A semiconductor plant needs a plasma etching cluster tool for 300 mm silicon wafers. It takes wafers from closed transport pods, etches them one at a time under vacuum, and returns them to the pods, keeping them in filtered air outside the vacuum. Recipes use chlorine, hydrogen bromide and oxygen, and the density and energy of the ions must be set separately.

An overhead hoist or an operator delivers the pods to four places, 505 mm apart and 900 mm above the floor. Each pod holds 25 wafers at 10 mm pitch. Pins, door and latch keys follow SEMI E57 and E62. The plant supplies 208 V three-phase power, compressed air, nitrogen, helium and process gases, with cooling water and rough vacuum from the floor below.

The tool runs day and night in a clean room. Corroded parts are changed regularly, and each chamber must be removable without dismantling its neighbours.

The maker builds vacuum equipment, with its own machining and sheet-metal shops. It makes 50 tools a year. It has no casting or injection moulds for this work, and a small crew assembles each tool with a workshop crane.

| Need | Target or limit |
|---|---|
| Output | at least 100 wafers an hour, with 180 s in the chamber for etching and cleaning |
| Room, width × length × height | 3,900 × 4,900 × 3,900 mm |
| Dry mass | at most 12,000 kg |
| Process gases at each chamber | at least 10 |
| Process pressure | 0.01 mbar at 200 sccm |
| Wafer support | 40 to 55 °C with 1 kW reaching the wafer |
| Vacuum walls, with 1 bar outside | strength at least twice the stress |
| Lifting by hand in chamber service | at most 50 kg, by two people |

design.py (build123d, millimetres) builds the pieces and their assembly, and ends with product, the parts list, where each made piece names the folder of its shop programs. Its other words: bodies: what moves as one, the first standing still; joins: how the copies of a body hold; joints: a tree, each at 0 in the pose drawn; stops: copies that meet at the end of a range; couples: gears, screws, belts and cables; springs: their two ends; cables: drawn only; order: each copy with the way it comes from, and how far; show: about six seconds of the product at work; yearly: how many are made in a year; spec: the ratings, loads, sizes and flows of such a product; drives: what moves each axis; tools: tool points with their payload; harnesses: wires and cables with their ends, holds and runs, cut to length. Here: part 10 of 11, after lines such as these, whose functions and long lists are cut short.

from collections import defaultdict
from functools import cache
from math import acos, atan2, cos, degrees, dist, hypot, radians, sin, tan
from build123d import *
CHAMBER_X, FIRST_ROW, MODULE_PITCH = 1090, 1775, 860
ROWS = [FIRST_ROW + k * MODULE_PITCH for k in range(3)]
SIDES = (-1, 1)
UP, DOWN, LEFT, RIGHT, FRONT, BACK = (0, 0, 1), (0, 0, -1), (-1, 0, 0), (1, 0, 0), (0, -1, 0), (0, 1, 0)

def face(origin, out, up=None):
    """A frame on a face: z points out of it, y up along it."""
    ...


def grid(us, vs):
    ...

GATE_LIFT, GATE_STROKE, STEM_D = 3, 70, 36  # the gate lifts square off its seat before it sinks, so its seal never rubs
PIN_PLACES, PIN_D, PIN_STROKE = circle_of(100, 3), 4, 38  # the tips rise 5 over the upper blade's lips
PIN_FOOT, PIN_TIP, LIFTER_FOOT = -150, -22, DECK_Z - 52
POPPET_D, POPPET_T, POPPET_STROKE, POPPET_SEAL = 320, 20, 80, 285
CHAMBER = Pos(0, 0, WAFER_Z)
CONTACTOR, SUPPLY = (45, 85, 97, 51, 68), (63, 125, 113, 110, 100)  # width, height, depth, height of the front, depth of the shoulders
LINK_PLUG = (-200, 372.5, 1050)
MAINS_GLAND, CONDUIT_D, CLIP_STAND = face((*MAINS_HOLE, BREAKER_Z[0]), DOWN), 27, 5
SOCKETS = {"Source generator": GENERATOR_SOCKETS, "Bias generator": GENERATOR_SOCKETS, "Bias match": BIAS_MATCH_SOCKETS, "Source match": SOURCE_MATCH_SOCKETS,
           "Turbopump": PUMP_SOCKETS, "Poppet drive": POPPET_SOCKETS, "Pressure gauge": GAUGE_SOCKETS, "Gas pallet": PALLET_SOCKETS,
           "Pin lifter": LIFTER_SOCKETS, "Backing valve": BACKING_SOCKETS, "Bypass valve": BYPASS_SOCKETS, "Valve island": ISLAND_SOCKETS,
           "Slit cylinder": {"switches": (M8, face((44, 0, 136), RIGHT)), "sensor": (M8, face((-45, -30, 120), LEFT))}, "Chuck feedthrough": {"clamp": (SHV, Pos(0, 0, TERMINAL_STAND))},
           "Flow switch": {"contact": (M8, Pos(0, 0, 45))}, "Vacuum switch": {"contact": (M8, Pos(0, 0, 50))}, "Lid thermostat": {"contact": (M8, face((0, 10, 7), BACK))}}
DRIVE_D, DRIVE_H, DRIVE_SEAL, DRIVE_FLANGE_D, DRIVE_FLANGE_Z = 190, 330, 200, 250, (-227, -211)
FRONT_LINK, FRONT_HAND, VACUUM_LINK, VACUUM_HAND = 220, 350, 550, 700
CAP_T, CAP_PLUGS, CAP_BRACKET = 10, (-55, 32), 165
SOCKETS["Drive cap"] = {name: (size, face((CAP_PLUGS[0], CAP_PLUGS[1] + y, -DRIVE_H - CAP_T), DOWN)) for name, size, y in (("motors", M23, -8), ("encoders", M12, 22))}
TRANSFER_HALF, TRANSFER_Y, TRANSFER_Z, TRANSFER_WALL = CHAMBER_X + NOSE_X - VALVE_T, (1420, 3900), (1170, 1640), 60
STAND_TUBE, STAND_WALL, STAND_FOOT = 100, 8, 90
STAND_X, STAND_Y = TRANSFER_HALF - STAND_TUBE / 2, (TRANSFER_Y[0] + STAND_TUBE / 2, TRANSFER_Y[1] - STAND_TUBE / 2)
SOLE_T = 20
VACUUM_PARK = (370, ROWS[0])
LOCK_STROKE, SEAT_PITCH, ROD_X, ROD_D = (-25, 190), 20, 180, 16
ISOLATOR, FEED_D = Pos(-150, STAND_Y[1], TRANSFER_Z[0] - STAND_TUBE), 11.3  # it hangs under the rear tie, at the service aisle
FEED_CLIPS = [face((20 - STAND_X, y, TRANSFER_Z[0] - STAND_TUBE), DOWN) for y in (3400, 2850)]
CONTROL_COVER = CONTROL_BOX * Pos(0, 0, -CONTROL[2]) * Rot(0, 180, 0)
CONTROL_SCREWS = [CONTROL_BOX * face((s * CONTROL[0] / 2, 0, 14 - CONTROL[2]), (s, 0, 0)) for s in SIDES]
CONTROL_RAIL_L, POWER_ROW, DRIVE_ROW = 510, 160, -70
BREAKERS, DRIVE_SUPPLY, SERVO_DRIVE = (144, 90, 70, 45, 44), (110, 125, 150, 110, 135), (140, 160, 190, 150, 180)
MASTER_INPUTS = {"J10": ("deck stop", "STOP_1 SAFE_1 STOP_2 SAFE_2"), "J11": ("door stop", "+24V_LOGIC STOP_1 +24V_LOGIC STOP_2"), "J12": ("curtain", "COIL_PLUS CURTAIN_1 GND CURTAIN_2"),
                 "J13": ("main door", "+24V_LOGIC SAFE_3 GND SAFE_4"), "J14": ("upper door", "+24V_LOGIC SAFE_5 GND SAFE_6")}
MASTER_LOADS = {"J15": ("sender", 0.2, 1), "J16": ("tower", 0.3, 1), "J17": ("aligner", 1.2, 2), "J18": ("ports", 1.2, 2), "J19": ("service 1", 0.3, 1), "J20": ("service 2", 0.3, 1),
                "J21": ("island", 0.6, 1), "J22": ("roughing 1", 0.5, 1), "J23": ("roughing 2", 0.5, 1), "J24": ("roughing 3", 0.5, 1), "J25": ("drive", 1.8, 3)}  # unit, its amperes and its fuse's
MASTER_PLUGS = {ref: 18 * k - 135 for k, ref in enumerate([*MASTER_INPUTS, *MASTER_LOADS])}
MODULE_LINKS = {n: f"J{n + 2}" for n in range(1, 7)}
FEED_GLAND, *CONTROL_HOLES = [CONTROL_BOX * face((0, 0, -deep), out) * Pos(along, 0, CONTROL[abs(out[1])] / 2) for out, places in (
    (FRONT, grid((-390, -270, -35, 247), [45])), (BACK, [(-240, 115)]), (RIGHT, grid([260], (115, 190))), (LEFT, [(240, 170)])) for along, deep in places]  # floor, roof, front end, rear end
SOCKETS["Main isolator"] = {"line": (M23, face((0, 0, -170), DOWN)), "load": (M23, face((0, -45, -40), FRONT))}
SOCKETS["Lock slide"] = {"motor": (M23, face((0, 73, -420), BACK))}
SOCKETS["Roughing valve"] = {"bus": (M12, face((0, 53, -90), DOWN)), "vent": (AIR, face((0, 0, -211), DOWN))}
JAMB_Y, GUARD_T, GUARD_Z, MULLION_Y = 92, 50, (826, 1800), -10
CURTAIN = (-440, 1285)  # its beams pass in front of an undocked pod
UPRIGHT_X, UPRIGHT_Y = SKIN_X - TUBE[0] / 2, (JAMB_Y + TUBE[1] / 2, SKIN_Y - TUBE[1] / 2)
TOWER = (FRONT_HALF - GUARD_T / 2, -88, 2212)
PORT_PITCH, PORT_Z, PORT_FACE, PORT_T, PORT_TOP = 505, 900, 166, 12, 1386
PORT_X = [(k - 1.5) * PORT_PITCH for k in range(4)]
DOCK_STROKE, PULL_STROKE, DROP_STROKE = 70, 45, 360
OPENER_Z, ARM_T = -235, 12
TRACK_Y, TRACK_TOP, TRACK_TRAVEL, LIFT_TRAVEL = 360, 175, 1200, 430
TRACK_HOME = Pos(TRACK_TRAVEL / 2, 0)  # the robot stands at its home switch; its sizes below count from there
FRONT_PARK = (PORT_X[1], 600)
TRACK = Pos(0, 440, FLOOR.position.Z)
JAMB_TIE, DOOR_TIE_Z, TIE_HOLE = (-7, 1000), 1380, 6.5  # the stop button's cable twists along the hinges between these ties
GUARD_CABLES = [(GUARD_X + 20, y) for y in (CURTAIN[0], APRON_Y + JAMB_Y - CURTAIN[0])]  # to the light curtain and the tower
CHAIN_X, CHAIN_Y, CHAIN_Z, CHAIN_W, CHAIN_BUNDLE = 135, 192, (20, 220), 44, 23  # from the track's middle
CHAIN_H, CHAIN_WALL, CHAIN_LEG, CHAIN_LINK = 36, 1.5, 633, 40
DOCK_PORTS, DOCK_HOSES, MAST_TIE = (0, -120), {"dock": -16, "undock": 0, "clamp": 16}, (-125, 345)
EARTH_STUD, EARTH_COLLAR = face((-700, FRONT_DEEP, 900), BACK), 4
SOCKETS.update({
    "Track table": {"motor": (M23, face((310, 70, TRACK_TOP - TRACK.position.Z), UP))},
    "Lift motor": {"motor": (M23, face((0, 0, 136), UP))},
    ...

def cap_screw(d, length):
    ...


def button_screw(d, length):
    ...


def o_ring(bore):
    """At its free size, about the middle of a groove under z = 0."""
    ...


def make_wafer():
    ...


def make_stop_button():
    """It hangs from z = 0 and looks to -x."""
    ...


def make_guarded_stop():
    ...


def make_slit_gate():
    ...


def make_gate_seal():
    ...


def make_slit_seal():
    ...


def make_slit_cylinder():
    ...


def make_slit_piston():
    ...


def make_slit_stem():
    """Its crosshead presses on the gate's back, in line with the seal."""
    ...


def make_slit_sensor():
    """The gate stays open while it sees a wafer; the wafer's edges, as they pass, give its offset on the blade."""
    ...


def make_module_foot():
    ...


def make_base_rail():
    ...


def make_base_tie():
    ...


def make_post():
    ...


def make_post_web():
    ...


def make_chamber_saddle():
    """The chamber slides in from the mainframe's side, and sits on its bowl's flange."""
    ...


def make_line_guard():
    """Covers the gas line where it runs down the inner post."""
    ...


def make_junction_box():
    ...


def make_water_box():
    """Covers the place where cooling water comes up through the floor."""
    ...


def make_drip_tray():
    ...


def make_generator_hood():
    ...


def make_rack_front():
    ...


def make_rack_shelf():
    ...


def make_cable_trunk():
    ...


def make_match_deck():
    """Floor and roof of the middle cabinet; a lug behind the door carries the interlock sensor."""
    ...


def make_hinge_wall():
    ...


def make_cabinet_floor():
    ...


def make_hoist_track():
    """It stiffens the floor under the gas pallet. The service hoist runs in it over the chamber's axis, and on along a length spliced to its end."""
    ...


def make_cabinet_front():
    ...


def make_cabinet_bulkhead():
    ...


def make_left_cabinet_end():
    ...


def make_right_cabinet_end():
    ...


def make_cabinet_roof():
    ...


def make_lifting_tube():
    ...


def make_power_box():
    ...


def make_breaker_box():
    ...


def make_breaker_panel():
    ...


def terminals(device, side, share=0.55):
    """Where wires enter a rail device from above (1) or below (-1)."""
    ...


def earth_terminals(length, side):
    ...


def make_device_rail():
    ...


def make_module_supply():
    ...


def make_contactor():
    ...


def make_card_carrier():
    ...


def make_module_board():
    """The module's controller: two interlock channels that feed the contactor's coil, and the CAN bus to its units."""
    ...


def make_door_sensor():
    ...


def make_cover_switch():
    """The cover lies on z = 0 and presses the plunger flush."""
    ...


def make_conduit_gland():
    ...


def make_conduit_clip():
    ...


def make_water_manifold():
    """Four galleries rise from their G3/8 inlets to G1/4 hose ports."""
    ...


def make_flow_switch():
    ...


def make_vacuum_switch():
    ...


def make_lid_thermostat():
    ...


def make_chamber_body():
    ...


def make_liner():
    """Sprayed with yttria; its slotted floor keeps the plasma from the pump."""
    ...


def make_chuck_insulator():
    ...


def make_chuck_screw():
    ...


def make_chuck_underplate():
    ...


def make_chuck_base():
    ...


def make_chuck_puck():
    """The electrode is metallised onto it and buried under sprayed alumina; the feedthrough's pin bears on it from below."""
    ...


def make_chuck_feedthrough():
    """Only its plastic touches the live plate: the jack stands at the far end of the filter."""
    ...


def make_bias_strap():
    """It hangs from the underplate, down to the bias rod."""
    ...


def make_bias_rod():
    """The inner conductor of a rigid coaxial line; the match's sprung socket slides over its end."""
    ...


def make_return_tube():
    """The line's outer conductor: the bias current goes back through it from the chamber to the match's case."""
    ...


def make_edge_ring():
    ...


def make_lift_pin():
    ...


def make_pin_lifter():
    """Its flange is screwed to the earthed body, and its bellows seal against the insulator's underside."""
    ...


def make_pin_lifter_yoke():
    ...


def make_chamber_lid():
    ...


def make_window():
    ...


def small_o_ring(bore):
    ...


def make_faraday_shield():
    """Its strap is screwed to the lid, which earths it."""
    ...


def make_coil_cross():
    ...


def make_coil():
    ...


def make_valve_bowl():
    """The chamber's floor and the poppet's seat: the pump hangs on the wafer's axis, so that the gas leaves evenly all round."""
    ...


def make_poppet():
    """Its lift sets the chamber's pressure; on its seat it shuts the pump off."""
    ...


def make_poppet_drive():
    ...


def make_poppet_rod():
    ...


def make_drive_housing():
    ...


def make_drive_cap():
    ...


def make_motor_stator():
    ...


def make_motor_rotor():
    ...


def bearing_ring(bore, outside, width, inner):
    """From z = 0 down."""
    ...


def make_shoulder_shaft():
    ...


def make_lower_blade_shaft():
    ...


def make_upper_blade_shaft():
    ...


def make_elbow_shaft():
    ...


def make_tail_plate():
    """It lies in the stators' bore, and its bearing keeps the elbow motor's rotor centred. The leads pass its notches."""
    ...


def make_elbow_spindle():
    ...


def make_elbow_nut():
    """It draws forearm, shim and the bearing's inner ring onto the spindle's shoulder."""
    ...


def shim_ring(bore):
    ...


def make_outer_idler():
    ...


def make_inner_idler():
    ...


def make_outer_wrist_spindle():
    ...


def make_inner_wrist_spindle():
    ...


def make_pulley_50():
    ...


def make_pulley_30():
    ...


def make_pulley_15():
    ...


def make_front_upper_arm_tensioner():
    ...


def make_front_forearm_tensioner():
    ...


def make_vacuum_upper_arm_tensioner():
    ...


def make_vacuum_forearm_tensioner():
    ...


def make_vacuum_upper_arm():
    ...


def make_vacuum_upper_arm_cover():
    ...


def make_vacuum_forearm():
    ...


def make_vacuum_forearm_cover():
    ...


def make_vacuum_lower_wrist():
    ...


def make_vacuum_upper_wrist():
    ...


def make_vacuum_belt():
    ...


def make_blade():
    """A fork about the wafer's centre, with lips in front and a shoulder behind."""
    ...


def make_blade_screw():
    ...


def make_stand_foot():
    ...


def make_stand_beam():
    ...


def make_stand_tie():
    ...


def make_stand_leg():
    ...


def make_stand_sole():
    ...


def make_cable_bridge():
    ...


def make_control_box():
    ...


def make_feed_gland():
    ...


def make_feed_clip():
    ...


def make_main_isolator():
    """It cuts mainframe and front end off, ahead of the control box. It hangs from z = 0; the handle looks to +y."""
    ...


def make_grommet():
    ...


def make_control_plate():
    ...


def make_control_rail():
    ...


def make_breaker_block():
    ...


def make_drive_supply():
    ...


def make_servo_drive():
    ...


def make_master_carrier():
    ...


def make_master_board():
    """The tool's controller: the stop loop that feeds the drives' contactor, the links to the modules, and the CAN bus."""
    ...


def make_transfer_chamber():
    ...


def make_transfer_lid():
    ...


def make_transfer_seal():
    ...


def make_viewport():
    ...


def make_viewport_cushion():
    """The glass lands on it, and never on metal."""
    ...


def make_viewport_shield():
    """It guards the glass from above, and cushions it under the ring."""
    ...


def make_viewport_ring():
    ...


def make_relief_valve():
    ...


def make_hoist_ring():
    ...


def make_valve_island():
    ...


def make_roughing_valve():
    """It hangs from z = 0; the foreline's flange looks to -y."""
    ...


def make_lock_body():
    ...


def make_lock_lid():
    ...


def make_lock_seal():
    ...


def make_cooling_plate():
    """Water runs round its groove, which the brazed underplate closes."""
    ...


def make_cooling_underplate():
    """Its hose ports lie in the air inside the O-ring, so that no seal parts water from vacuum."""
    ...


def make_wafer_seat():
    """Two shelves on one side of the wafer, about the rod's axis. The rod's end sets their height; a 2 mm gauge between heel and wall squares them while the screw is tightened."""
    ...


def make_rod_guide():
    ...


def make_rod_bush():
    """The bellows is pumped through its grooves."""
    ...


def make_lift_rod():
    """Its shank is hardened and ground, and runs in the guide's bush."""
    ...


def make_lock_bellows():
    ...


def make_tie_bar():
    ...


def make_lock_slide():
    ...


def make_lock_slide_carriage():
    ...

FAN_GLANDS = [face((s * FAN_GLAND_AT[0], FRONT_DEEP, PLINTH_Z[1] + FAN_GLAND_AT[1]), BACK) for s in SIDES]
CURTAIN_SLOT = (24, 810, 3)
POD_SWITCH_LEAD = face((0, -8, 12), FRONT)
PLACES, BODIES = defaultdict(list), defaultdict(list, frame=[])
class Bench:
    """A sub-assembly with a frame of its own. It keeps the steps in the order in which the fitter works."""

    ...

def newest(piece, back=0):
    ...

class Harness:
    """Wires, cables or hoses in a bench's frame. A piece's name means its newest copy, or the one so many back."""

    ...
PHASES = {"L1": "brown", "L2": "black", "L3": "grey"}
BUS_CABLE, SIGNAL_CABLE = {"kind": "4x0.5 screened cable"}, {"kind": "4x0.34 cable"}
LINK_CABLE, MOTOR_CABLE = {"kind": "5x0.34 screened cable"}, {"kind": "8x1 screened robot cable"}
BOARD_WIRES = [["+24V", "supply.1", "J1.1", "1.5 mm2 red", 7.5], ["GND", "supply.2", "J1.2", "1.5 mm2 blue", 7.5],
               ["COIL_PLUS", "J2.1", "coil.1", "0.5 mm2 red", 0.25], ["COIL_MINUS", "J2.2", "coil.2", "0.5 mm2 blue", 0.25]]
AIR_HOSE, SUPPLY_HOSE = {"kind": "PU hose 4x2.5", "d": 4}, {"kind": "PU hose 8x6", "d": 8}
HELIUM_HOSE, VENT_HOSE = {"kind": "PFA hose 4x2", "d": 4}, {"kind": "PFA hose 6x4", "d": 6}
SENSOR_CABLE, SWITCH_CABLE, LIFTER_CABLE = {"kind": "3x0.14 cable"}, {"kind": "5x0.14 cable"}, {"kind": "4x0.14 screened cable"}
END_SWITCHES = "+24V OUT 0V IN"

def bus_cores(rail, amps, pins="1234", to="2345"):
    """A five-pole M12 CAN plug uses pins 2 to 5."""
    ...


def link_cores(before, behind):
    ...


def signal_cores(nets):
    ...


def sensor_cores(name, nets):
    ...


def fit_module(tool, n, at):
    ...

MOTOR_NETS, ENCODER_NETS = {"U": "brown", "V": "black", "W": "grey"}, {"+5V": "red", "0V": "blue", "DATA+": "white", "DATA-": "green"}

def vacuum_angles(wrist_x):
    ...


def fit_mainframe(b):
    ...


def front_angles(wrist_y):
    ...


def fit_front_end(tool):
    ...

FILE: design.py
def wire_power(b, after):
    """From the fab's feed through the main isolator and the breakers to the fans and both supplies; the contactor switches the drives' supply."""
    h, plate, box = Harness(b, "feed", after), newest("Control plate"), newest("Control box")
    riser = (ISOLATOR.position.X, TRANSFER_Y[1] + FEED_D / 2 + 0.5)
    h.outside("fab", (*riser, 0), UP)
    h.pad("sole", newest("Stand sole"), (*riser, STAND_FOOT + SOLE_T / 2), UP)
    for name in SOCKETS["Main isolator"]:
        h.plug(name, "Main isolator", name, "mould")
    for k, seat in enumerate(FEED_CLIPS):
        h.fork(f"clip {k + 1}", (seat * Pos(0, 0, CLIP_STAND + FEED_D / 2)).position, FRONT, by=newest("Feed clip", 1 - k))
    h.end("isolator", "Breaker block", terminals(BREAKERS, 1) * Pos(-36, 0), "ferrule", pitch=9)
    h.pad("plate", plate, (-512, 2370, 650), UP)
    h.fork("gland", (FEED_GLAND * Pos(0, 0, 19)).position, UP, by=newest("Feed gland"))
    for via in (("fab", 101, "sole", 790, "line"), ("load", 565, "clip 1", 553, "clip 2", 1100, (-495, 2640, 850), (-500, 2560, 420), (-500, 2450, 330), "gland", 205, "plate", 535, (-455, 2385, 930), (-470, 2335, 1045), "isolator")):
        h.lead({"kind": "4x4 cable"}, *via, cores=[[net, net, net, colour, 8 * (net in PHASES)] for net, colour in {**PHASES, "PE": "green-yellow"}.items()])

    h = Harness(b, "control box", newest("Master board"))
    h.board("Master board", "J1", "J2", "J25")
    for name, piece, seat in (("breakers", "Breaker block", terminals(BREAKERS, -1, 0.75) * Pos(-20, 0)), ("line", "Contactor", terminals(CONTACTOR, -1)), ("load", "Contactor", terminals(CONTACTOR, 1)),
                              ("coil", "Contactor", terminals(CONTACTOR, 1, 0.2)), ("24 V in", "Module supply", terminals(SUPPLY, -1)), ("supply", "Module supply", terminals(SUPPLY, 1)),
                              ("48 V in", "Drive supply", terminals(DRIVE_SUPPLY, 1)), ("48 V earth", "Drive supply", terminals(DRIVE_SUPPLY, -1, 0.3)),
                              ("48 V", "Drive supply", terminals(DRIVE_SUPPLY, -1, 0.8)), ("drive", "Servo drive", drive_socket(1, 40, 113)), ("earth", "Control rail", earth_terminals(CONTROL_RAIL_L, -1))):
        h.end(name, piece, seat, "ferrule", len(PLACES[piece]) - 1, pitch=9)
    h.end("drive bus", "Servo drive", drive_socket(-1, -50, 110), "Micro-Fit 2x2")
    h.fork("under", (-478, 2165, 815), FRONT)
    h.run("breakers", 100, "under", 240, (-465, 2020, 812), "24 V in")
    h.run("under", 140, "48 V earth")
    h.run("breakers", 135, (-472, 2180, 840), "line")
    h.run("breakers", 220, (-455, 2280, 830), "earth")
    h.run("load", 165, (-455, 2100, 1040), "48 V in")
    h.run("48 V", 80, "drive")
    h.run("supply", 365, (-455, 1915, 1035), (-465, 1895, 930), "J1", cover="twisted")
    h.run("J2", 575, (-497, 1895, 1010), (-497, 2100, 1035), "coil", cover="twisted")
    h.lead(BUS_CABLE, "J25", 200, (-450, 1940, 555), "drive bus", cores=bus_cores("+24V_J25", MASTER_LOADS["J25"][1], to="1234"))
    for k, (phase, colour) in enumerate(PHASES.items(), 1):
        h.wires += [[phase, f"breakers.{k}", f"line.{k}", f"1.5 mm2 {colour}", 5], [f"drive {phase}", f"load.{k}", f"48 V in.{k}", f"1.5 mm2 {colour}", 5]]
    h.wires += [["supply L1", "breakers.4", "24 V in.1", "1.5 mm2 brown", 1.4], ["supply L2", "breakers.5", "24 V in.2", "1.5 mm2 black", 1.4], ["PE", "breakers.6", "24 V in.3", "1.5 mm2 green-yellow"],
                ["PE", "breakers.7", "48 V earth.1", "1.5 mm2 green-yellow"], ["PE", "breakers.8", "earth.1", "4 mm2 green-yellow"],
                ["+48V", "48 V.1", "drive.1", "6 mm2 red", 25], ["0V", "48 V.2", "drive.2", "6 mm2 blue", 25], *BOARD_WIRES]

    h, panel = Harness(b, "fans", after), newest("Rear panel", 1)
    h.end("breaker", "Breaker block", terminals(BREAKERS, -1, 0.75) * Pos(44, 0), "ferrule", pitch=9)
    h.pad("plate", plate, (-512.5, 2250, 600))
    for y in (2080, 1680):
        h.pad(f"y{y}", box, (-400, y, 464.5), FRONT)
    for z in range(750, 2300, 500):
        h.pad(f"z{z}", panel, (-640, 675.5, z), UP)
    h.pad("across", panel, (-50, 673.5, 2420), RIGHT)
    h.run("breaker", 295, "plate", 405, (-500, 2250, 470), (-460, 2200, 400), "y2080", 415, "y1680", 312, *h.bridge("fans", 12.5), 600, (-520, 820, 490), "z750", 515, "z1250", 515, "z1750", 515, "z2250", cover="ties")
    h.run("z2250", 310, (-560, 750, 2410), "gland 1", 215, "fan 1")
    h.end("frame", "Earth stud", face((0, 0, EARTH_COLLAR), FRONT, LEFT), "ring M6")
    h.run("z750", 160, "frame")
    h.wires.append(["PE", "breaker.7", "frame.1", "4 mm2 green-yellow"])
    h.pad("far", newest("Rear panel"), (250, 673.5, 2420), RIGHT)
    h.run("z2250", 690, (-480, 680, 2400), "across", 302, "far", 325, (450, 750, 2445), "gland 2", 215, "fan 2")
    for k in (0, 1):
        h.fork(f"gland {k + 1}", (FAN_GLANDS[k] * Pos(0, 0, 19)).position, FRONT, by=newest("Fan gland", 1 - k))
        h.plug(f"fan {k + 1}", "Fan filter", "mains", "M12 power 3", 1 - k, fitted_in_place=True)
        h.cable({"kind": "3x1 cable"}, "breaker", f"fan {k + 1}", cores=[[net, str(3 * k + pin), str(pin), colour, 0.7 * (pin < 3)]
                                                                        for pin, (net, colour) in enumerate((("fan L1", "brown"), ("fan L2", "black"), ("PE", "green-yellow")), 1)])


def drive_socket(side, u, deep):
    return face((u, side * SERVO_DRIVE[1] / 2, deep), (0, side, 0))


def wire_axis(h, axis, piece, seat, back=0):
    """One cable carries a motor's phases, earth, brake and encoder."""
    h.end(f"{axis} out", "Servo drive", seat, "Mini-Fit 2x4", keyed="coding pins")
    h.plug(axis, piece, "motor", "M23 8", back, fitted_in_place=True, keyed="turned insert")
    nets = {**MOTOR_NETS, "PE": "green-yellow", "BRAKE+": "red", "BRAKE-": "blue", "DATA+": "white", "DATA-": "green"}
    h.cable(MOTOR_CABLE, f"{axis} out", axis, cores=[[net if net == "PE" else f"{axis} {net}", str(pin), str(pin), colour, 6 if net in MOTOR_NETS else 0.3] for pin, (net, colour) in enumerate(nets.items(), 1)])


def wire_arm(h, seats, back=0):
    cables = (("motors", MOTOR_NETS, "12x0.75", "Mini-Fit 2x6", "M23 12", 3, 86), ("encoders", ENCODER_NETS, "16x0.14", "Micro-Fit 2x8", "M12 17", 0.1, 125))
    for seat, (name, nets, cable, near, far, amps, tail) in zip(seats, cables):
        h.end(f"{name} out", "Servo drive", seat, near, fitted_in_place=True)
        h.plug(name, "Drive cap", name, far, back)
        cores = [(f"{net} {k}", colour) for k in range(1, 5) for net, colour in nets.items()]
        h.cable({"kind": f"{cable} screened robot cable"}, f"{name} out", name, cores=[[net, str(pin), str(pin), colour, amps] for pin, (net, colour) in enumerate(cores, 1)])
        h.run("bracket", tail, name)
    h.fork("bracket", (PLACES["Drive cap"][-1 - back] * Pos(*CAP_PLUGS, -DRIVE_H - CAP_T - CAP_BRACKET)).position, UP, by=newest("Drive cap", back))


def wire_drives(b, after):
    h, tie = Harness(b, "vacuum arm", after), newest("Stand tie", 1)
    wire_arm(h, (drive_socket(-1, 5, 140), drive_socket(-1, 45, 140)), 1)
    h.fork("wall", (-375, 2200, 530), BACK)
    h.run("motors out", 225, "wall", 745, (-375, 2410, 530), (-260, 2580, 640), "bracket")
    h.run("encoders out", 185, "wall")

    h = Harness(b, "lock lifts", after)
    h.pad("roof", newest("Control box"), (-355, 1720, 1059.5), FRONT)
    h.pad("tie", tie, (-340, 1470, 1061.5), FRONT)
    h.pad("across", tie, (60, 1470, 1065), RIGHT)
    for n, u, length in ((1, -50, 415), (2, -20, 440)):
        wire_axis(h, f"lock {n}", "Lock slide", drive_socket(1, u, 170), 2 - n)
        h.run(f"lock {n} out", length, "roof")
    h.run("roof", 275, (-355, 1550, 1030), "tie", 475, (-290, 1280, 920), "lock 1")
    h.run("tie", 490, (-230, 1370, 1055), "across", 560, (240, 1330, 950), "lock 2")

    h, mast = Harness(b, "front robot", after), newest("Mast")
    wire_arm(h, (drive_socket(-1, -15, 30), drive_socket(-1, -50, 30)))
    wire_axis(h, "lift", "Lift motor", drive_socket(-1, 17, 30))
    wire_axis(h, "track", "Track table", drive_socket(-1, 45, 30))
    h.fork("floor", (-500, 2015, 480))
    h.fork("fixed", (TRACK * Pos(CHAIN_X, CHAIN_Y, CHAIN_Z[0])).position, RIGHT, by=newest("Track"))
    for name, length in (("motors", 135), ("encoders", 150), ("lift", 138), ("track", 145)):
        h.run(f"{name} out", length, "floor")
    h.run("floor", 812, (-480, 1880, 250), (-445, 1540, 200), *h.bridge("robot", 23), 830, (-385, 885, 165), (-200, 669, 140), "fixed", cover="grey sleeve")
    h.run("fixed", 980, tuple((TRACK * Pos(CHAIN_X + CHAIN_LEG + 115, CHAIN_Y, sum(CHAIN_Z) / 2)).position), "moving", chain=True)

    h.bench = Bench("track table", TRACK_HOME)
    h.fork("moving", (TRACK * Pos(CHAIN_X, CHAIN_Y, CHAIN_Z[1])).position, RIGHT, by=newest("Track table"))
    h.pad("mast", mast, (10, 613.5, 500), UP, after=newest("Lift shelf"))
    h.pad("crest", mast, (100, 613.5, 610), RIGHT, after=newest("Lift shelf"))
    h.fork("ear", (-149, 572, MAST_TIE[1] + TRACK_TOP), tie=mast)
    h.run("moving", 240, (50, 628, 365), "mast", 390, (-45, 617, 635), (-115, 617, 650), (-146, 585, 605), "ear", 570, (-130, 520, 250), (-100, 470, 205), (-70, 420, 230), "bracket", cover="braid")
    h.run("mast", 170, (35, 615, 580), "crest", 280, (215, 612, 590), "lift")
    h.run("crest", 555, (250, 625, 590), (315, 540, 430), "track")


def wire_links(b, after):
    """Under the transfer chamber to the six modules, the roughing valves and the valve island."""
    h, chamber, locks = Harness(b, "links", after), newest("Transfer chamber"), newest("Lock body")
    units = {"J21": ("Valve island", 0), "J22": ("Roughing valve", 2), "J23": ("Roughing valve", 1), "J24": ("Roughing valve", 0)}
    h.board("Master board", *units, *MODULE_LINKS.values())
    h.fork("bus", (-385, 1850, 650), UP)
    h.fork("riser", (-445, 1740, 920), UP)
    for ref, (piece, back) in units.items():
        end, amps, _ = MASTER_LOADS[ref]
        h.plug(end, piece, "bus", "M12 5", back, keyed="marker sleeve")
        h.cable(BUS_CABLE, ref, end, cores=bus_cores(f"+24V_{ref}", amps))
        h.run(ref, 230, (-440, 1860, 565), "bus")
    h.run("bus", 315, "riser", cover="ties")
    h.pad("tie", newest("Stand tie", 1), (-420, 1470, 1062.5), FRONT)
    h.pad("middle", locks, (0, 1140, 1254.5), FRONT)
    h.pad("locks", locks, (0, 1000, 1254.5), FRONT)
    h.pad("wall", chamber, (-563.5, 1525, 1300), UP)
    h.pad("lid", newest("Transfer lid"), (-563.5, 1490, 1675), (0, -1, 2))
    h.run("riser", 350, (-430, 1660, 1020), (-430, 1550, 1030), "tie", 650, (-250, 1320, 1100), "middle", 146, "locks", cover="ties")
    h.run("locks", 600, (-10, 870, 1170), (-130, 815, 1090), (-270, 815, 1050), "roughing 1")
    h.run("locks", 520, (5, 890, 1160), (90, 880, 1060), (180, 860, 1050), "roughing 2")
    h.run("tie", 490, (-490, 1375, 1080), (-585, 1400, 1125), (-585, 1490, 1200), "wall", 380, "lid", 290, (-570, 1455, 1735), (-510, 1415, 1760), "island")
    crossings = dict(zip(MODULE_LINKS, (1417, 2450, 3250, 2050, 2900, 3700)))
    for (n, y), at, head, tail in zip(crossings.items(), PLACES["Chamber body"], (205, 190, 185, 185, 175, 180), (335, 415, 380, 370, 375, 400)):
        module, s = at * CHAMBER.inverse(), 1 if n > 3 else -1
        h.inline(f"module {n}", module * face(LINK_PLUG, LEFT), f"module {n} controls.link")
        h.cable(LINK_CABLE, MODULE_LINKS[n], f"module {n}", cores=link_cores(f"{n - 1}>LOOP_0", f"{n}>LOOP_2"))
        h.run(MODULE_LINKS[n], head, "riser")
        if n == 1:
            h.pad("beam 1", newest("Stand leg", 3), (-STAND_X - 20, y, 1020), LEFT)
            h.run("tie", 165, (-450, 1405, 1038), "beam 1", tail, "module 1")
        else:
            h.pad(f"trunk {n}", chamber, (60, y - 130, 1165), BACK)
            h.pad(f"beam {n}", newest("Stand beam", n < 4), (s * STAND_X, y, 1067), (s, 0, 0))
            h.run(f"trunk {n}", 620 - 50 * s, (s * 200, y, 1060), f"beam {n}", tail, f"module {n}")
    h.run("riser", 765, (-430, 1740, 1070), (-300, 1760, 1150), "trunk 4", 415, "trunk 2", 465, "trunk 5", 365, "trunk 3", cover="ties")
    h.run("trunk 3", 465, "trunk 6")
    h.run("trunk 3", 485, (90, 3300, 1060), (190, 3350, 965), "roughing 3")

    h = Harness(b, "nitrogen", after)  # it vents the locks and the transfer chamber, and comes up beside each foreline
    for back, valve in enumerate(PLACES["Roughing valve"][::-1]):
        x, y, z = (valve * SOCKETS["Roughing valve"]["vent"][1]).position
        h.outside(f"floor {back}", (x, y, 0), UP)
        h.plug(f"vent {back}", "Roughing valve", "vent", back=back)
        h.lead(VENT_HOSE, f"floor {back}", round(z) - 15, f"vent {back}")


def wire_front(b, after):
    """One trunk enters at each rear corner and runs along the plinth to the apron."""
    h, corner, bare_frame = Harness(b, "front signals", after), dict(zip(SIDES, ("left", "right"))), newest("Plinth foot")
    h.pad("fan", newest("Control plate"), (-506, 1733, 510))
    for ref, length in zip(MASTER_PLUGS, (170, 160, 150, 145, 140, 135, 140, 145, 150, 160, 170)):
        h.board("Master board", ref)
        h.run(ref, length, "fan")
        if ref in MASTER_LOADS:
            end, amps, _ = MASTER_LOADS[ref]
            h.cable(BUS_CABLE, ref, end, cores=bus_cores(f"+24V_{ref}", amps, to="2345" if end in ("aligner", "ports") else "1234"))
        else:
            h.cable(SIGNAL_CABLE, ref, MASTER_INPUTS[ref][0], cores=signal_cores(MASTER_INPUTS[ref][1]))
    for back, (stop, door, bar, service) in enumerate((("door stop", "upper door", "curtain", "service 2"), ("deck stop", "main door", "sender", "service 1"))):
        h.end(stop, "Guarded stop", face((0, 0, -45), DOWN), "screw", back)
        h.end(door, "Door sensor", face((0, 0, -60), DOWN), "M12 4", back)
        h.end(bar, "Light curtain", face((0, -CURTAIN_SLOT[1] / 2, -20), FRONT), "screw", back, after=newest("Light curtain", back))
        h.end(service, "Service socket", face((0, 0, -20), DOWN), "lead", back)
    h.end("tower", "Signal tower", face((0, 0, -12), DOWN), "screw")
    h.plug("aligner", "Aligner", "bus", "M12 5")
    h.plug("ports", "Opener cylinder", "bus in", "M12 5", 3, keyed="pins in, sockets out")
    h.fork("wall", (-448, 850, 380), FRONT)
    h.run("fan", 475, (-500, 1733, 460), (-470, 1640, 350), (-445, 1520, 340), *h.bridge("signals", 24), 158, "wall", cover="grey sleeve")
    for s, side in corner.items():
        front, rear = (newest("Upright", k - s) for k in (2, 1))
        pads = {"panel": (newest("Rear panel", s < 0), (740, 678, 380), (s, 0, 0)), "corner": (rear, (1065, 622, 260), DOWN), "plinth": (newest("Plinth side", s < 0), (1098, 330, 111.5), FRONT),
                "jamb": (front, (1032, 112, 200), FRONT), "apron": (newest("Apron side", s < 0), (1112.5, -90, 220), FRONT), "bar": (newest("Apron side", s < 0), (1115, -425, 600), UP),
                "rear": (rear, (1034.5, 648, 650), UP), "low": (front, (1070, 136, 450), UP), "middle": (front, (1070, 136, 730), UP)}
        for name, (copy, (x, y, z), along) in pads.items():
            h.pad(f"{side} {name}", copy, (s * x, y, z), along, after=bare_frame)
        h.fork(f"{side} high", (s * UPRIGHT_X + JAMB_TIE[0], 136, JAMB_TIE[1]), UP, tie=front, after=bare_frame)
        h.fork(side, (s * 985, 645, 380), (2 * s, -1, 0))
        h.run(f"{side} panel", 265, (s * 870, 688, 380), side, 165 - 5 * s, f"{side} corner", 395, (s * 1090, 540, 130), f"{side} plinth", 265, (s * 1035, 200, 170), f"{side} jamb", cover="ties")
        h.run(f"{side} jamb", 235, (s * 1060, 50, 205), (s * 1095, 10, 210), f"{side} apron", 600, (s * 1110, -350, 330), f"{side} bar", 295, (s * GUARD_CABLES[0][0], CURTAIN[0], GUARD_Z[0]), "curtain" if s > 0 else "sender")
        h.run(side, 290, f"{side} rear")
        h.run(f"{side} plinth", 450, (s * 1085, 190, 200), f"{side} low", 281, f"{side} middle", 272, f"{side} high")
    for x in (-150, 300):
        h.pad(f"x{x}", newest("Rear panel", x < 0), (x, 679, 380), RIGHT)
    h.run("wall", 365, "left panel", cover="ties")
    h.run("wall", 370, "x-150", 465, "x300", 455, "right panel", cover="ties")

    h.pad("sensors", newest("Upright", 2), (-1034, 648, 1100), UP)
    h.pad("upper", newest("Upright", 2), (-1035, 648, 1700), UP)
    h.fork("hinge", (-1094, 145.5, DOOR_TIE_Z), UP, tie=newest("Main door liner"))
    h.pad("liner", newest("Main door liner"), (-1111, 340, 1500), BACK)
    h.run("left rear", 465, "sensors", 200, (-975, 648, 1205), "main door")
    h.run("sensors", 625, (-1025, 625, 1250), "upper", 220, (-975, 648, 1825), "upper door")
    h.run("left high", 402, (-1075, 180, 1190), "hinge", 270, (-1100, 200, 1480), "liner", 335, (-1060, 450, 1510), (-1020, 545, 1516), "door stop")
    h.run("left apron", 855, (-1000, -280, 350), (-720, -230, 600), "ports")

    h.pad("service", newest("Upright", 1), (1070, 137, 1300), UP)
    h.pad("beam", newest("Port beam", 1), (750, 60, 1397), LEFT)
    h.pad("riser", newest("Apron side"), (1115, 45, 600), UP, after=bare_frame)
    h.run("right rear", 610, (1050, 320, 970), "aligner")
    h.run("right high", 310, "service", 315, (1000, 120, 1450), "service 2")
    h.run("service", 415, (990, 140, 1405), "beam", 420, (470, 95, 1450), "service 1")
    h.run("right apron", 750, (1020, -260, 450), (992, -320, 740), "deck stop")
    h.run("right jamb", 460, (1060, 45, 280), "riser", 1720, (*GUARD_CABLES[1], GUARD_Z[0]), (1095, 55, 2050), (TOWER[0], MULLION_Y, TOWER[2] - 80), "tower")


def pipe_ports(b, after):
    """Bus and air go from port to port; each opener's valves also work its dock, pod clamp and keys, and its inputs read the port's sensors."""
    h = Harness(b, "port links", after)
    h.outside("air 0", (PORT_X[0] + 118, -200, 0), UP)
    h.outside("vacuum", (330, 740, 0), UP)
    h.plug("chuck", "Aligner", "vacuum")
    h.pad("panel", newest("Rear panel"), (700, 672, 300), RIGHT)
    h.pad("corner", newest("Rear panel"), (1005, 666, 650), UP)
    h.pad("slot", newest("Rear panel"), (830, 672, 360), RIGHT)
    h.pad("inside", newest("Rear panel"), (1005, 666, 480), UP)
    h.lead(AIR_HOSE, "vacuum", 550, "panel", 150, "slot", 248, (890, 684, 370), (940, 669, 380), (985, 657, 420), "inside", 171, "corner", 460, (1012, 650, 990), "chuck")
    for n, x in enumerate(PORT_X, 1):
        back = len(PORT_X) - n
        h.plug(f"air in {n}", "Opener cylinder", "air in", back=back)
        h.lead(SUPPLY_HOSE, f"air {n - 1}", *([615, (x - 120, -190, 590)] if n > 1 else [695]), f"air in {n}")
        if back:
            h.plug(f"air {n}", "Opener cylinder", "air out", back=back)
            h.plug(f"bus {n}", "Opener cylinder", "bus out", "M12 5", back, keyed="pins in, sockets out")
            h.plug(f"bus in {n + 1}", "Opener cylinder", "bus in", "M12 5", back - 1, keyed="pins in, sockets out")
            h.lead(BUS_CABLE, f"bus {n}", 615, (x + 385, -230, 630), f"bus in {n + 1}", cores=bus_cores("+24V_J18", 0.3 * back, "2345"))
        p, arm = Harness(Bench(f"port {n}", Pos(x, -PORT_FACE, PORT_Z)), "air", after), newest("Door arm", back)
        for name in DOCK_HOSES:
            p.plug(f"{name} valve", "Opener cylinder", name, back=back)
            p.plug(name, "Dock slide", name, back=back)
            p.lead(AIR_HOSE, f"{name} valve", 355, (70, -50, -195), name)
        p.plug("table", "Dock slide table", "clamp", back=back, after=newest("Dock slide table", back))
        p.plug("hold", "Pod clamp", "air", back=back, after=newest("Pod clamp", back))
        p.lead(AIR_HOSE, "table", 155, (95, 44, -24), "hold")
        p.pad("foot", arm, (0, 80, OPENER_Z + 29), BACK)
        p.pad("neck", arm, (0, 140, OPENER_Z + 29), BACK, after=arm)
        p.pad("head", arm, (10, 206, 20), UP)
        p.pad("knee", arm, (10, 210, -120), UP, after=arm)
        p.run("foot", 62, "neck", 135, (10, 195, -188), "knee", 141, "head")
        for k, (side, s) in enumerate(zip(("left", "right"), SIDES)):
            p.plug(f"{side} way", "Opener table", side, back=back)
            p.plug(side, "Key actuator", "air", back=2 * back + 1 - k)
            p.run(f"{side} way", 135, (6, 0, OPENER_Z + 10), "foot")
            p.run("head", (225, 200)[k], (10 + 25 * s, 222, 72), (s * 100, 208, 85), side)
            p.cable(AIR_HOSE, f"{side} way", side)
        wire_port(p.bench, after, back)


def wire_port(b, after, back):
    h, (plate, arm, door, table) = Harness(b, "sensors", after), (newest(piece, back) for piece in ("Port plate", "Door arm", "Port door", "Dock slide table"))
    on_bench = newest("Slot mapper", back)
    for name, piece, socket, poles, step in (("dock", "Dock slide", "switches", 5, table), ("dock input", "Opener cylinder", "switches", 5, on_bench), ("pod input", "Dock slide table", "pod", 3, table),
                                             ("bar", "Sensor bar", "signals", 4, on_bench), ("bar input", "Opener cylinder", "bar", 4, on_bench),
                                             ("mapper", "Slot mapper", "signal", 3, on_bench), ("mapper input", "Opener table", "mapper", 3, on_bench)):
        h.plug(name, piece, socket, f"M8 {poles}", back, after=step)
    h.end("pod", "Pod switch", POD_SWITCH_LEAD, "lead", back)
    for name, copy, at, along in (("high", plate, (228, 181, 150), DOWN), ("low", plate, (228, 181, -100), DOWN), ("door", door, (-13, 198.5, 150), DOWN), ("head", arm, (-8.5, 206, 0), DOWN),
                                  ("knee", arm, (-8.5, 215, -130), DOWN), ("neck", arm, (0, 185, OPENER_Z - 27.5), FRONT), ("foot", arm, (0, 60, OPENER_Z - 27.5), FRONT)):
        h.pad(name, copy, at, along, after=on_bench)
    h.lead(SWITCH_CABLE, "dock input", 340, (70, -70, -220), "dock", cores=sensor_cores("dock", f"{END_SWITCHES} PLACED"))
    h.lead(SENSOR_CABLE, "pod", 100, (-108, 0, -24), "pod input", cores=sensor_cores("pod", "+24V PLACED 0V"))
    h.lead({"kind": "4x0.14 cable"}, "bar", 160, "high", 251, "low", 230, (190, 235, -215), "bar input", cores=sensor_cores("bar", "+24V POD 0V PROTRUSION"))
    h.lead(SENSOR_CABLE, "mapper", 100, "door", 155, "head", 131, "knee", 195, (-12, 243, -215), (-5, 235, -258), "neck", 126, "foot", 160, (-8, -30, -255), "mapper input", cores=sensor_cores("mapper", "+24V SLOT 0V"))


def wire_tool(b):
    for wire in (wire_power, wire_drives, wire_links, wire_front, pipe_ports):
        wire(b, "@front end")
    b.put("Control cover", CONTROL_COVER)
    for seat in CONTROL_SCREWS:
        b.screws("Button", 5, 10, [seat])


tool = Bench("tool")
fit_mainframe(tool)
for n, (s, y) in enumerate(grid(SIDES, ROWS), 1):
    fit_module(tool, n, Pos(s * CHAMBER_X, y) * Rot(0, 0, 90 - 90 * s))
fit_front_end(tool)
wire_tool(tool)


def arms(share):
    move = {}
    for robot, angles, start, end in (("front", front_angles, FRONT_PARK[1], FRONT_HAND - PORT_FACE), ("vacuum", vacuum_angles, VACUUM_PARK[0], VACUUM_HAND - CHAMBER_X)):
        for joint, now, drawn in zip(("shoulder", "elbow", "lower blade", "upper blade"), angles(start + share * (end - start)), angles(start)):
            move[f"{robot} {joint}"] = round(now - drawn, 2)
    return move


def each(joint, value, numbers=range(1, 7)):
    return {f"{joint} {n}": value for n in numbers}


IDLE_PORTS, WORKING_SLITS = (1, 3, 4), ("slit 1", "inner slit 1", "outer slit 2")
SHOW = [
    {"move": {"pod clamp 2": 90, **{f"{slit} gate": GATE_LIFT for slit in WORKING_SLITS}}, "seconds": 0.3},
    {"move": {"left key 2": 90, "right key 2": 90, "track": TRACK_TRAVEL, "lift": 300, **each("dock", DOCK_STROKE, IDLE_PORTS), **each("throttle", POPPET_STROKE)}, "seconds": 1},
    {"move": {"door pull 2": PULL_STROKE, "aligner": 360, "lock lift 1": LOCK_STROKE[1], "outer slit 2": GATE_STROKE, **each("pins", PIN_STROKE, range(2, 7))}, "seconds": 0.7},
    {"move": {"door drop 2": DROP_STROKE, "track": TRACK_TRAVEL / 2, "lift": 137, "slit 1": GATE_STROKE, "inner slit 1": GATE_STROKE, "lock lift 2": LOCK_STROKE[0]}, "seconds": 1},
    *[{"move": arms(k / 8), "seconds": 0.15, "steady": True} for k in range(1, 9)],
    {"move": {"pins 1": -PIN_TIP - 1, **each("dock", 0, IDLE_PORTS)}, "seconds": 0.6},
    *[{"move": arms(k / 8), "seconds": 0.15, "steady": True} for k in range(7, -1, -1)],
    {"move": {"slit 1": 0, "inner slit 1": 0, "outer slit 2": 0, "door drop 2": 0, **each("pod clamp", 90, IDLE_PORTS), **each("pins", 0), **each("throttle", 15)}, "seconds": 0.8},
    {"move": {f"{slit} gate": 0 for slit in WORKING_SLITS}, "seconds": 0.2},
]


if __name__ == "__main__":
    assembly = Compound(children=[
        *[at * make_stand_beam() for at in PLACES["Stand beam"]],  # Stand beam
        *[at * make_stand_tie() for at in PLACES["Stand tie"]],  # Stand tie
        *[at * make_stand_leg() for at in PLACES["Stand leg"]],  # Stand leg
        *[at * make_stand_sole() for at in PLACES["Stand sole"]],  # Stand sole
        *[at * make_cable_bridge() for at in PLACES["Cable bridge"]],  # Cable bridge

        *[at * make_stand_foot() for at in PLACES["Stand foot"]],  # Stand foot
        *[at * make_control_box() for at in PLACES["Control box"]],  # Control box
        *[at * make_control_plate() for at in PLACES["Control plate"]],  # Control plate
        *[at * make_feed_gland() for at in PLACES["Feed gland"]],  # Feed gland
        *[at * make_feed_clip() for at in PLACES["Feed clip"]],  # Feed clip
        *[at * make_main_isolator() for at in PLACES["Main isolator"]],  # Main isolator
        *[at * make_grommet() for at in PLACES["Grommet"]],  # Grommet
        *[at * make_control_rail() for at in PLACES["Control rail"]],  # Control rail
        *[at * make_breaker_block() for at in PLACES["Breaker block"]],  # Breaker block
        *[at * make_contactor() for at in PLACES["Contactor"]],  # Contactor
        *[at * make_drive_supply() for at in PLACES["Drive supply"]],  # Drive supply
        *[at * make_module_supply() for at in PLACES["Module supply"]],  # Module supply
        *[at * make_master_carrier() for at in PLACES["Master carrier"]],  # Master carrier
        *[at * make_servo_drive() for at in PLACES["Servo drive"]],  # Servo drive
        *[at * make_master_board() for at in PLACES["Master board"]],  # Master board
        *[at * make_transfer_chamber() for at in PLACES["Transfer chamber"]],  # Transfer chamber
        *[at * cap_screw(12, 30) for at in PLACES["Cap screw M12x30"]],  # Cap screw M12x30
        *[at * make_drive_housing() for at in PLACES["Drive housing"]],  # Drive housing
        *[at * make_motor_stator() for at in PLACES["Motor stator"]],  # Motor stator
        *[at * make_motor_rotor() for at in PLACES["Motor rotor"]],  # Motor rotor
        *[at * make_shoulder_shaft() for at in PLACES["Shoulder shaft"]],  # Shoulder shaft
        *[at * bearing_ring(90, 160, 30, False) for at in PLACES["Bearing 90x160x30 outer"]],  # Bearing 90x160x30 outer
        *[at * bearing_ring(90, 160, 30, True) for at in PLACES["Bearing 90x160x30 inner"]],  # Bearing 90x160x30 inner
        *[at * make_lower_blade_shaft() for at in PLACES["Lower blade shaft"]],  # Lower blade shaft
        *[at * bearing_ring(50, 65, 28, False) for at in PLACES["Bearing 50x65x28 outer"]],  # Bearing 50x65x28 outer
        *[at * bearing_ring(50, 65, 28, True) for at in PLACES["Bearing 50x65x28 inner"]],  # Bearing 50x65x28 inner
        *[at * make_upper_blade_shaft() for at in PLACES["Upper blade shaft"]],  # Upper blade shaft
        *[at * bearing_ring(30, 42, 28, False) for at in PLACES["Bearing 30x42x28 outer"]],  # Bearing 30x42x28 outer
        *[at * bearing_ring(30, 42, 28, True) for at in PLACES["Bearing 30x42x28 inner"]],  # Bearing 30x42x28 inner
        *[at * make_elbow_shaft() for at in PLACES["Elbow shaft"]],  # Elbow shaft
        *[at * make_tail_plate() for at in PLACES["Tail plate"]],  # Tail plate
        *[at * bearing_ring(12, 28, 8, False) for at in PLACES["Bearing 12x28x8 outer"]],  # Bearing 12x28x8 outer
        *[at * bearing_ring(12, 28, 8, True) for at in PLACES["Bearing 12x28x8 inner"]],  # Bearing 12x28x8 inner
        *[at * bearing_ring(15, 24, 28, False) for at in PLACES["Bearing 15x24x28 outer"]],  # Bearing 15x24x28 outer
        *[at * bearing_ring(15, 24, 28, True) for at in PLACES["Bearing 15x24x28 inner"]],  # Bearing 15x24x28 inner
        *[at * make_drive_cap() for at in PLACES["Drive cap"]],  # Drive cap
        *[at * cap_screw(5, 20) for at in PLACES["Cap screw M5x20"]],  # Cap screw M5x20
        *[at * o_ring(200) for at in PLACES["O-ring 200"]],  # O-ring 200
        *[at * cap_screw(8, 30) for at in PLACES["Cap screw M8x30"]],  # Cap screw M8x30
        *[at * make_lock_body() for at in PLACES["Lock body"]],  # Lock body
        *[at * make_cooling_plate() for at in PLACES["Cooling plate"]],  # Cooling plate
        *[at * make_cooling_underplate() for at in PLACES["Cooling underplate"]],  # Cooling underplate
        *[at * o_ring(80) for at in PLACES["O-ring 80"]],  # O-ring 80
        *[at * cap_screw(6, 25) for at in PLACES["Cap screw M6x25"]],  # Cap screw M6x25
        *[at * make_rod_guide() for at in PLACES["Rod guide"]],  # Rod guide
        *[at * make_lock_bellows() for at in PLACES["Lock bellows"]],  # Lock bellows
        *[at * make_lift_rod() for at in PLACES["Lift rod"]],  # Lift rod
        *[at * make_rod_bush() for at in PLACES["Rod bush"]],  # Rod bush
        *[at * small_o_ring(28) for at in PLACES["O-ring 28"]],  # O-ring 28
        *[at * make_wafer_seat() for at in PLACES["Wafer seat"]],  # Wafer seat
        *[at * make_tie_bar() for at in PLACES["Tie bar"]],  # Tie bar
        *[at * cap_screw(8, 40) for at in PLACES["Cap screw M8x40"]],  # Cap screw M8x40
        *[at * make_lock_slide() for at in PLACES["Lock slide"]],  # Lock slide
        *[at * make_lock_slide_carriage() for at in PLACES["Lock slide carriage"]],  # Lock slide carriage
        *[at * cap_screw(6, 50) for at in PLACES["Cap screw M6x50"]],  # Cap screw M6x50
        *[at * make_roughing_valve() for at in PLACES["Roughing valve"]],  # Roughing valve
        *[at * cap_screw(5, 16) for at in PLACES["Cap screw M5x16"]],  # Cap screw M5x16
        *[at * make_lock_seal() for at in PLACES["Lock seal"]],  # Lock seal
        *[at * make_lock_lid() for at in PLACES["Lock lid"]],  # Lock lid
        *[at * make_slit_gate() for at in PLACES["Slit gate"]],  # Slit gate
        *[at * make_gate_seal() for at in PLACES["Gate seal"]],  # Gate seal
        *[at * make_slit_cylinder() for at in PLACES["Slit cylinder"]],  # Slit cylinder
        *[at * make_slit_piston() for at in PLACES["Slit piston"]],  # Slit piston
        *[at * make_slit_stem() for at in PLACES["Slit stem"]],  # Slit stem
        *[at * make_slit_sensor() for at in PLACES["Slit sensor"]],  # Slit sensor
        *[at * make_slit_seal() for at in PLACES["Slit seal"]],  # Slit seal
        *[at * make_vacuum_upper_arm() for at in PLACES["Vacuum upper arm"]],  # Vacuum upper arm
        *[at * shim_ring(90) for at in PLACES["Shim ring 90"]],  # Shim ring 90
        *[at * make_vacuum_upper_arm_tensioner() for at in PLACES["Vacuum upper arm tensioner"]],  # Vacuum upper arm tensioner
        *[at * make_front_upper_arm_tensioner() for at in PLACES["Front upper arm tensioner"]],  # Front upper arm tensioner
        *[at * cap_screw(4, 25) for at in PLACES["Cap screw M4x25"]],  # Cap screw M4x25
        *[at * make_pulley_50() for at in PLACES["Pulley 50"]],  # Pulley 50
        *[at * make_pulley_30() for at in PLACES["Pulley 30"]],  # Pulley 30
        *[at * make_pulley_15() for at in PLACES["Pulley 15"]],  # Pulley 15
        *[at * make_inner_idler() for at in PLACES["Inner idler"]],  # Inner idler
        *[at * make_outer_idler() for at in PLACES["Outer idler"]],  # Outer idler
        *[at * make_elbow_spindle() for at in PLACES["Elbow spindle"]],  # Elbow spindle
        *[at * make_vacuum_belt() for at in PLACES["Vacuum belt"]],  # Vacuum belt
        *[at * make_vacuum_upper_arm_cover() for at in PLACES["Vacuum upper arm cover"]],  # Vacuum upper arm cover
        *[at * cap_screw(4, 16) for at in PLACES["Cap screw M4x16"]],  # Cap screw M4x16
        *[at * bearing_ring(50, 80, 13, False) for at in PLACES["Bearing 50x80x13 outer"]],  # Bearing 50x80x13 outer
        *[at * bearing_ring(50, 80, 13, True) for at in PLACES["Bearing 50x80x13 inner"]],  # Bearing 50x80x13 inner
        *[at * make_vacuum_forearm() for at in PLACES["Vacuum forearm"]],  # Vacuum forearm
        *[at * shim_ring(50) for at in PLACES["Shim ring 50"]],  # Shim ring 50
        *[at * make_elbow_nut() for at in PLACES["Elbow nut"]],  # Elbow nut
        *[at * make_vacuum_forearm_tensioner() for at in PLACES["Vacuum forearm tensioner"]],  # Vacuum forearm tensioner
        *[at * make_front_forearm_tensioner() for at in PLACES["Front forearm tensioner"]],  # Front forearm tensioner
        *[at * shim_ring(30) for at in PLACES["Shim ring 30"]],  # Shim ring 30
        *[at * make_inner_wrist_spindle() for at in PLACES["Inner wrist spindle"]],  # Inner wrist spindle
        *[at * make_outer_wrist_spindle() for at in PLACES["Outer wrist spindle"]],  # Outer wrist spindle
        *[at * make_vacuum_forearm_cover() for at in PLACES["Vacuum forearm cover"]],  # Vacuum forearm cover
        *[at * bearing_ring(30, 55, 10, False) for at in PLACES["Bearing 30x55x10 outer"]],  # Bearing 30x55x10 outer
        *[at * bearing_ring(30, 55, 10, True) for at in PLACES["Bearing 30x55x10 inner"]],  # Bearing 30x55x10 inner
        *[at * make_vacuum_lower_wrist() for at in PLACES["Vacuum lower wrist"]],  # Vacuum lower wrist
        *[at * make_blade() for at in PLACES["Blade"]],  # Blade
        *[at * make_blade_screw() for at in PLACES["Blade screw"]],  # Blade screw
        *[at * make_wafer() for at in PLACES["Wafer"]],  # Wafer
        *[at * make_vacuum_upper_wrist() for at in PLACES["Vacuum upper wrist"]],  # Vacuum upper wrist
        *[at * make_transfer_seal() for at in PLACES["Transfer seal"]],  # Transfer seal
        *[at * make_transfer_lid() for at in PLACES["Transfer lid"]],  # Transfer lid
        *[at * cap_screw(12, 90) for at in PLACES["Cap screw M12x90"]],  # Cap screw M12x90
        *[at * o_ring(260) for at in PLACES["O-ring 260"]],  # O-ring 260
        *[at * make_viewport() for at in PLACES["Viewport"]],  # Viewport
        *[at * make_viewport_cushion() for at in PLACES["Viewport cushion"]],  # Viewport cushion
        *[at * make_viewport_shield() for at in PLACES["Viewport shield"]],  # Viewport shield
        *[at * make_viewport_ring() for at in PLACES["Viewport ring"]],  # Viewport ring
        *[at * make_relief_valve() for at in PLACES["Relief valve"]],  # Relief valve
        *[at * make_hoist_ring() for at in PLACES["Hoist ring"]],  # Hoist ring
        *[at * make_valve_island() for at in PLACES["Valve island"]],  # Valve island
        *[at * button_screw(5, 10) for at in PLACES["Button screw M5x10"]],  # Button screw M5x10
        *[at * make_base_rail() for at in PLACES["Base rail"]],  # Base rail
        *[at * make_base_tie() for at in PLACES["Base tie"]],  # Base tie
        *[at * make_drip_tray() for at in PLACES["Drip tray"]],  # Drip tray
        *[at * make_post() for at in PLACES["Post"]],  # Post
        *[at * make_post_web() for at in PLACES["Post web"]],  # Post web
        *[at * make_chamber_saddle() for at in PLACES["Chamber saddle"]],  # Chamber saddle
        *[at * make_water_manifold() for at in PLACES["Water manifold"]],  # Water manifold
        *[at * make_flow_switch() for at in PLACES["Flow switch"]],  # Flow switch
        *[at * make_vacuum_switch() for at in PLACES["Vacuum switch"]],  # Vacuum switch
        *[at * make_lid_thermostat() for at in PLACES["Lid thermostat"]],  # Lid thermostat
        *[at * make_line_guard() for at in PLACES["Line guard"]],  # Line guard
        *[at * make_junction_box() for at in PLACES["Junction box"]],  # Junction box
        *[at * make_water_box() for at in PLACES["Water box"]],  # Water box
        *[at * make_generator_hood() for at in PLACES["Generator hood"]],  # Generator hood
        *[at * make_rack_shelf() for at in PLACES["Rack shelf"]],  # Rack shelf
        *[at * make_rack_front() for at in PLACES["Rack front"]],  # Rack front
        *[at * make_cable_trunk() for at in PLACES["Cable trunk"]],  # Cable trunk
        *[at * make_match_deck() for at in PLACES["Match deck"]],  # Match deck
        *[at * make_hinge_wall() for at in PLACES["Hinge wall"]],  # Hinge wall
        *[at * make_cabinet_floor() for at in PLACES["Cabinet floor"]],  # Cabinet floor
        *[at * make_hoist_track() for at in PLACES["Hoist track"]],  # Hoist track
        *[at * make_cabinet_front() for at in PLACES["Cabinet front"]],  # Cabinet front
        *[at * make_cabinet_bulkhead() for at in PLACES["Cabinet bulkhead"]],  # Cabinet bulkhead
        *[at * make_left_cabinet_end() for at in PLACES["Left cabinet end"]],  # Left cabinet end
        *[at * make_right_cabinet_end() for at in PLACES["Right cabinet end"]],  # Right cabinet end
        *[at * make_cabinet_roof() for at in PLACES["Cabinet roof"]],  # Cabinet roof
        *[at * make_lifting_tube() for at in PLACES["Lifting tube"]],  # Lifting tube
        *[at * make_device_rail() for at in PLACES["Device rail"]],  # Device rail
        *[at * make_power_box() for at in PLACES["Power box"]],  # Power box
        *[at * make_breaker_box() for at in PLACES["Breaker box"]],  # Breaker box
        *[at * make_conduit_gland() for at in PLACES["Conduit gland"]],  # Conduit gland
        *[at * make_conduit_clip() for at in PLACES["Conduit clip"]],  # Conduit clip
        *[at * make_module_foot() for at in PLACES["Module foot"]],  # Module foot
        *[at * make_breaker_panel() for at in PLACES["Breaker panel"]],  # Breaker panel
        *[at * make_stop_button() for at in PLACES["Stop button"]],  # Stop button
        *[at * make_guarded_stop() for at in PLACES["Guarded stop"]],  # Guarded stop
        *[at * make_door_sensor() for at in PLACES["Door sensor"]],  # Door sensor
        *[at * make_cover_switch() for at in PLACES["Cover switch"]],  # Cover switch
        *[at * make_card_carrier() for at in PLACES["Card carrier"]],  # Card carrier
        *[at * make_module_board() for at in PLACES["Module board"]],  # Module board
        *[at * make_valve_bowl() for at in PLACES["Valve bowl"]],  # Valve bowl
        *[at * make_poppet() for at in PLACES["Poppet"]],  # Poppet
        *[at * o_ring(285) for at in PLACES["O-ring 285"]],  # O-ring 285
        *[at * make_poppet_drive() for at in PLACES["Poppet drive"]],  # Poppet drive
        *[at * make_poppet_rod() for at in PLACES["Poppet rod"]],  # Poppet rod
        *[at * o_ring(590) for at in PLACES["O-ring 590"]],  # O-ring 590
        *[at * make_chamber_body() for at in PLACES["Chamber body"]],  # Chamber body
        *[at * make_chuck_base() for at in PLACES["Chuck base"]],  # Chuck base
        *[at * make_chuck_underplate() for at in PLACES["Chuck underplate"]],  # Chuck underplate
        *[at * make_chuck_puck() for at in PLACES["Chuck puck"]],  # Chuck puck
        *[at * make_chuck_feedthrough() for at in PLACES["Chuck feedthrough"]],  # Chuck feedthrough
        *[at * make_bias_strap() for at in PLACES["Bias strap"]],  # Bias strap
        *[at * make_bias_rod() for at in PLACES["Bias rod"]],  # Bias rod
        *[at * make_return_tube() for at in PLACES["Return tube"]],  # Return tube
        *[at * make_pin_lifter() for at in PLACES["Pin lifter"]],  # Pin lifter
        *[at * make_pin_lifter_yoke() for at in PLACES["Pin lifter yoke"]],  # Pin lifter yoke
        *[at * make_lift_pin() for at in PLACES["Lift pin"]],  # Lift pin
        *[at * make_chuck_insulator() for at in PLACES["Chuck insulator"]],  # Chuck insulator
        *[at * o_ring(165) for at in PLACES["O-ring 165"]],  # O-ring 165
        *[at * make_chuck_screw() for at in PLACES["Chuck screw"]],  # Chuck screw
        *[at * make_edge_ring() for at in PLACES["Edge ring"]],  # Edge ring
        *[at * make_liner() for at in PLACES["Liner"]],  # Liner
        *[at * make_chamber_lid() for at in PLACES["Chamber lid"]],  # Chamber lid
        *[at * o_ring(520) for at in PLACES["O-ring 520"]],  # O-ring 520
        *[at * make_window() for at in PLACES["Window"]],  # Window
        *[at * make_faraday_shield() for at in PLACES["Faraday shield"]],  # Faraday shield
        *[at * make_coil_cross() for at in PLACES["Coil cross"]],  # Coil cross
        *[at * make_coil() for at in PLACES["Coil"]],  # Coil
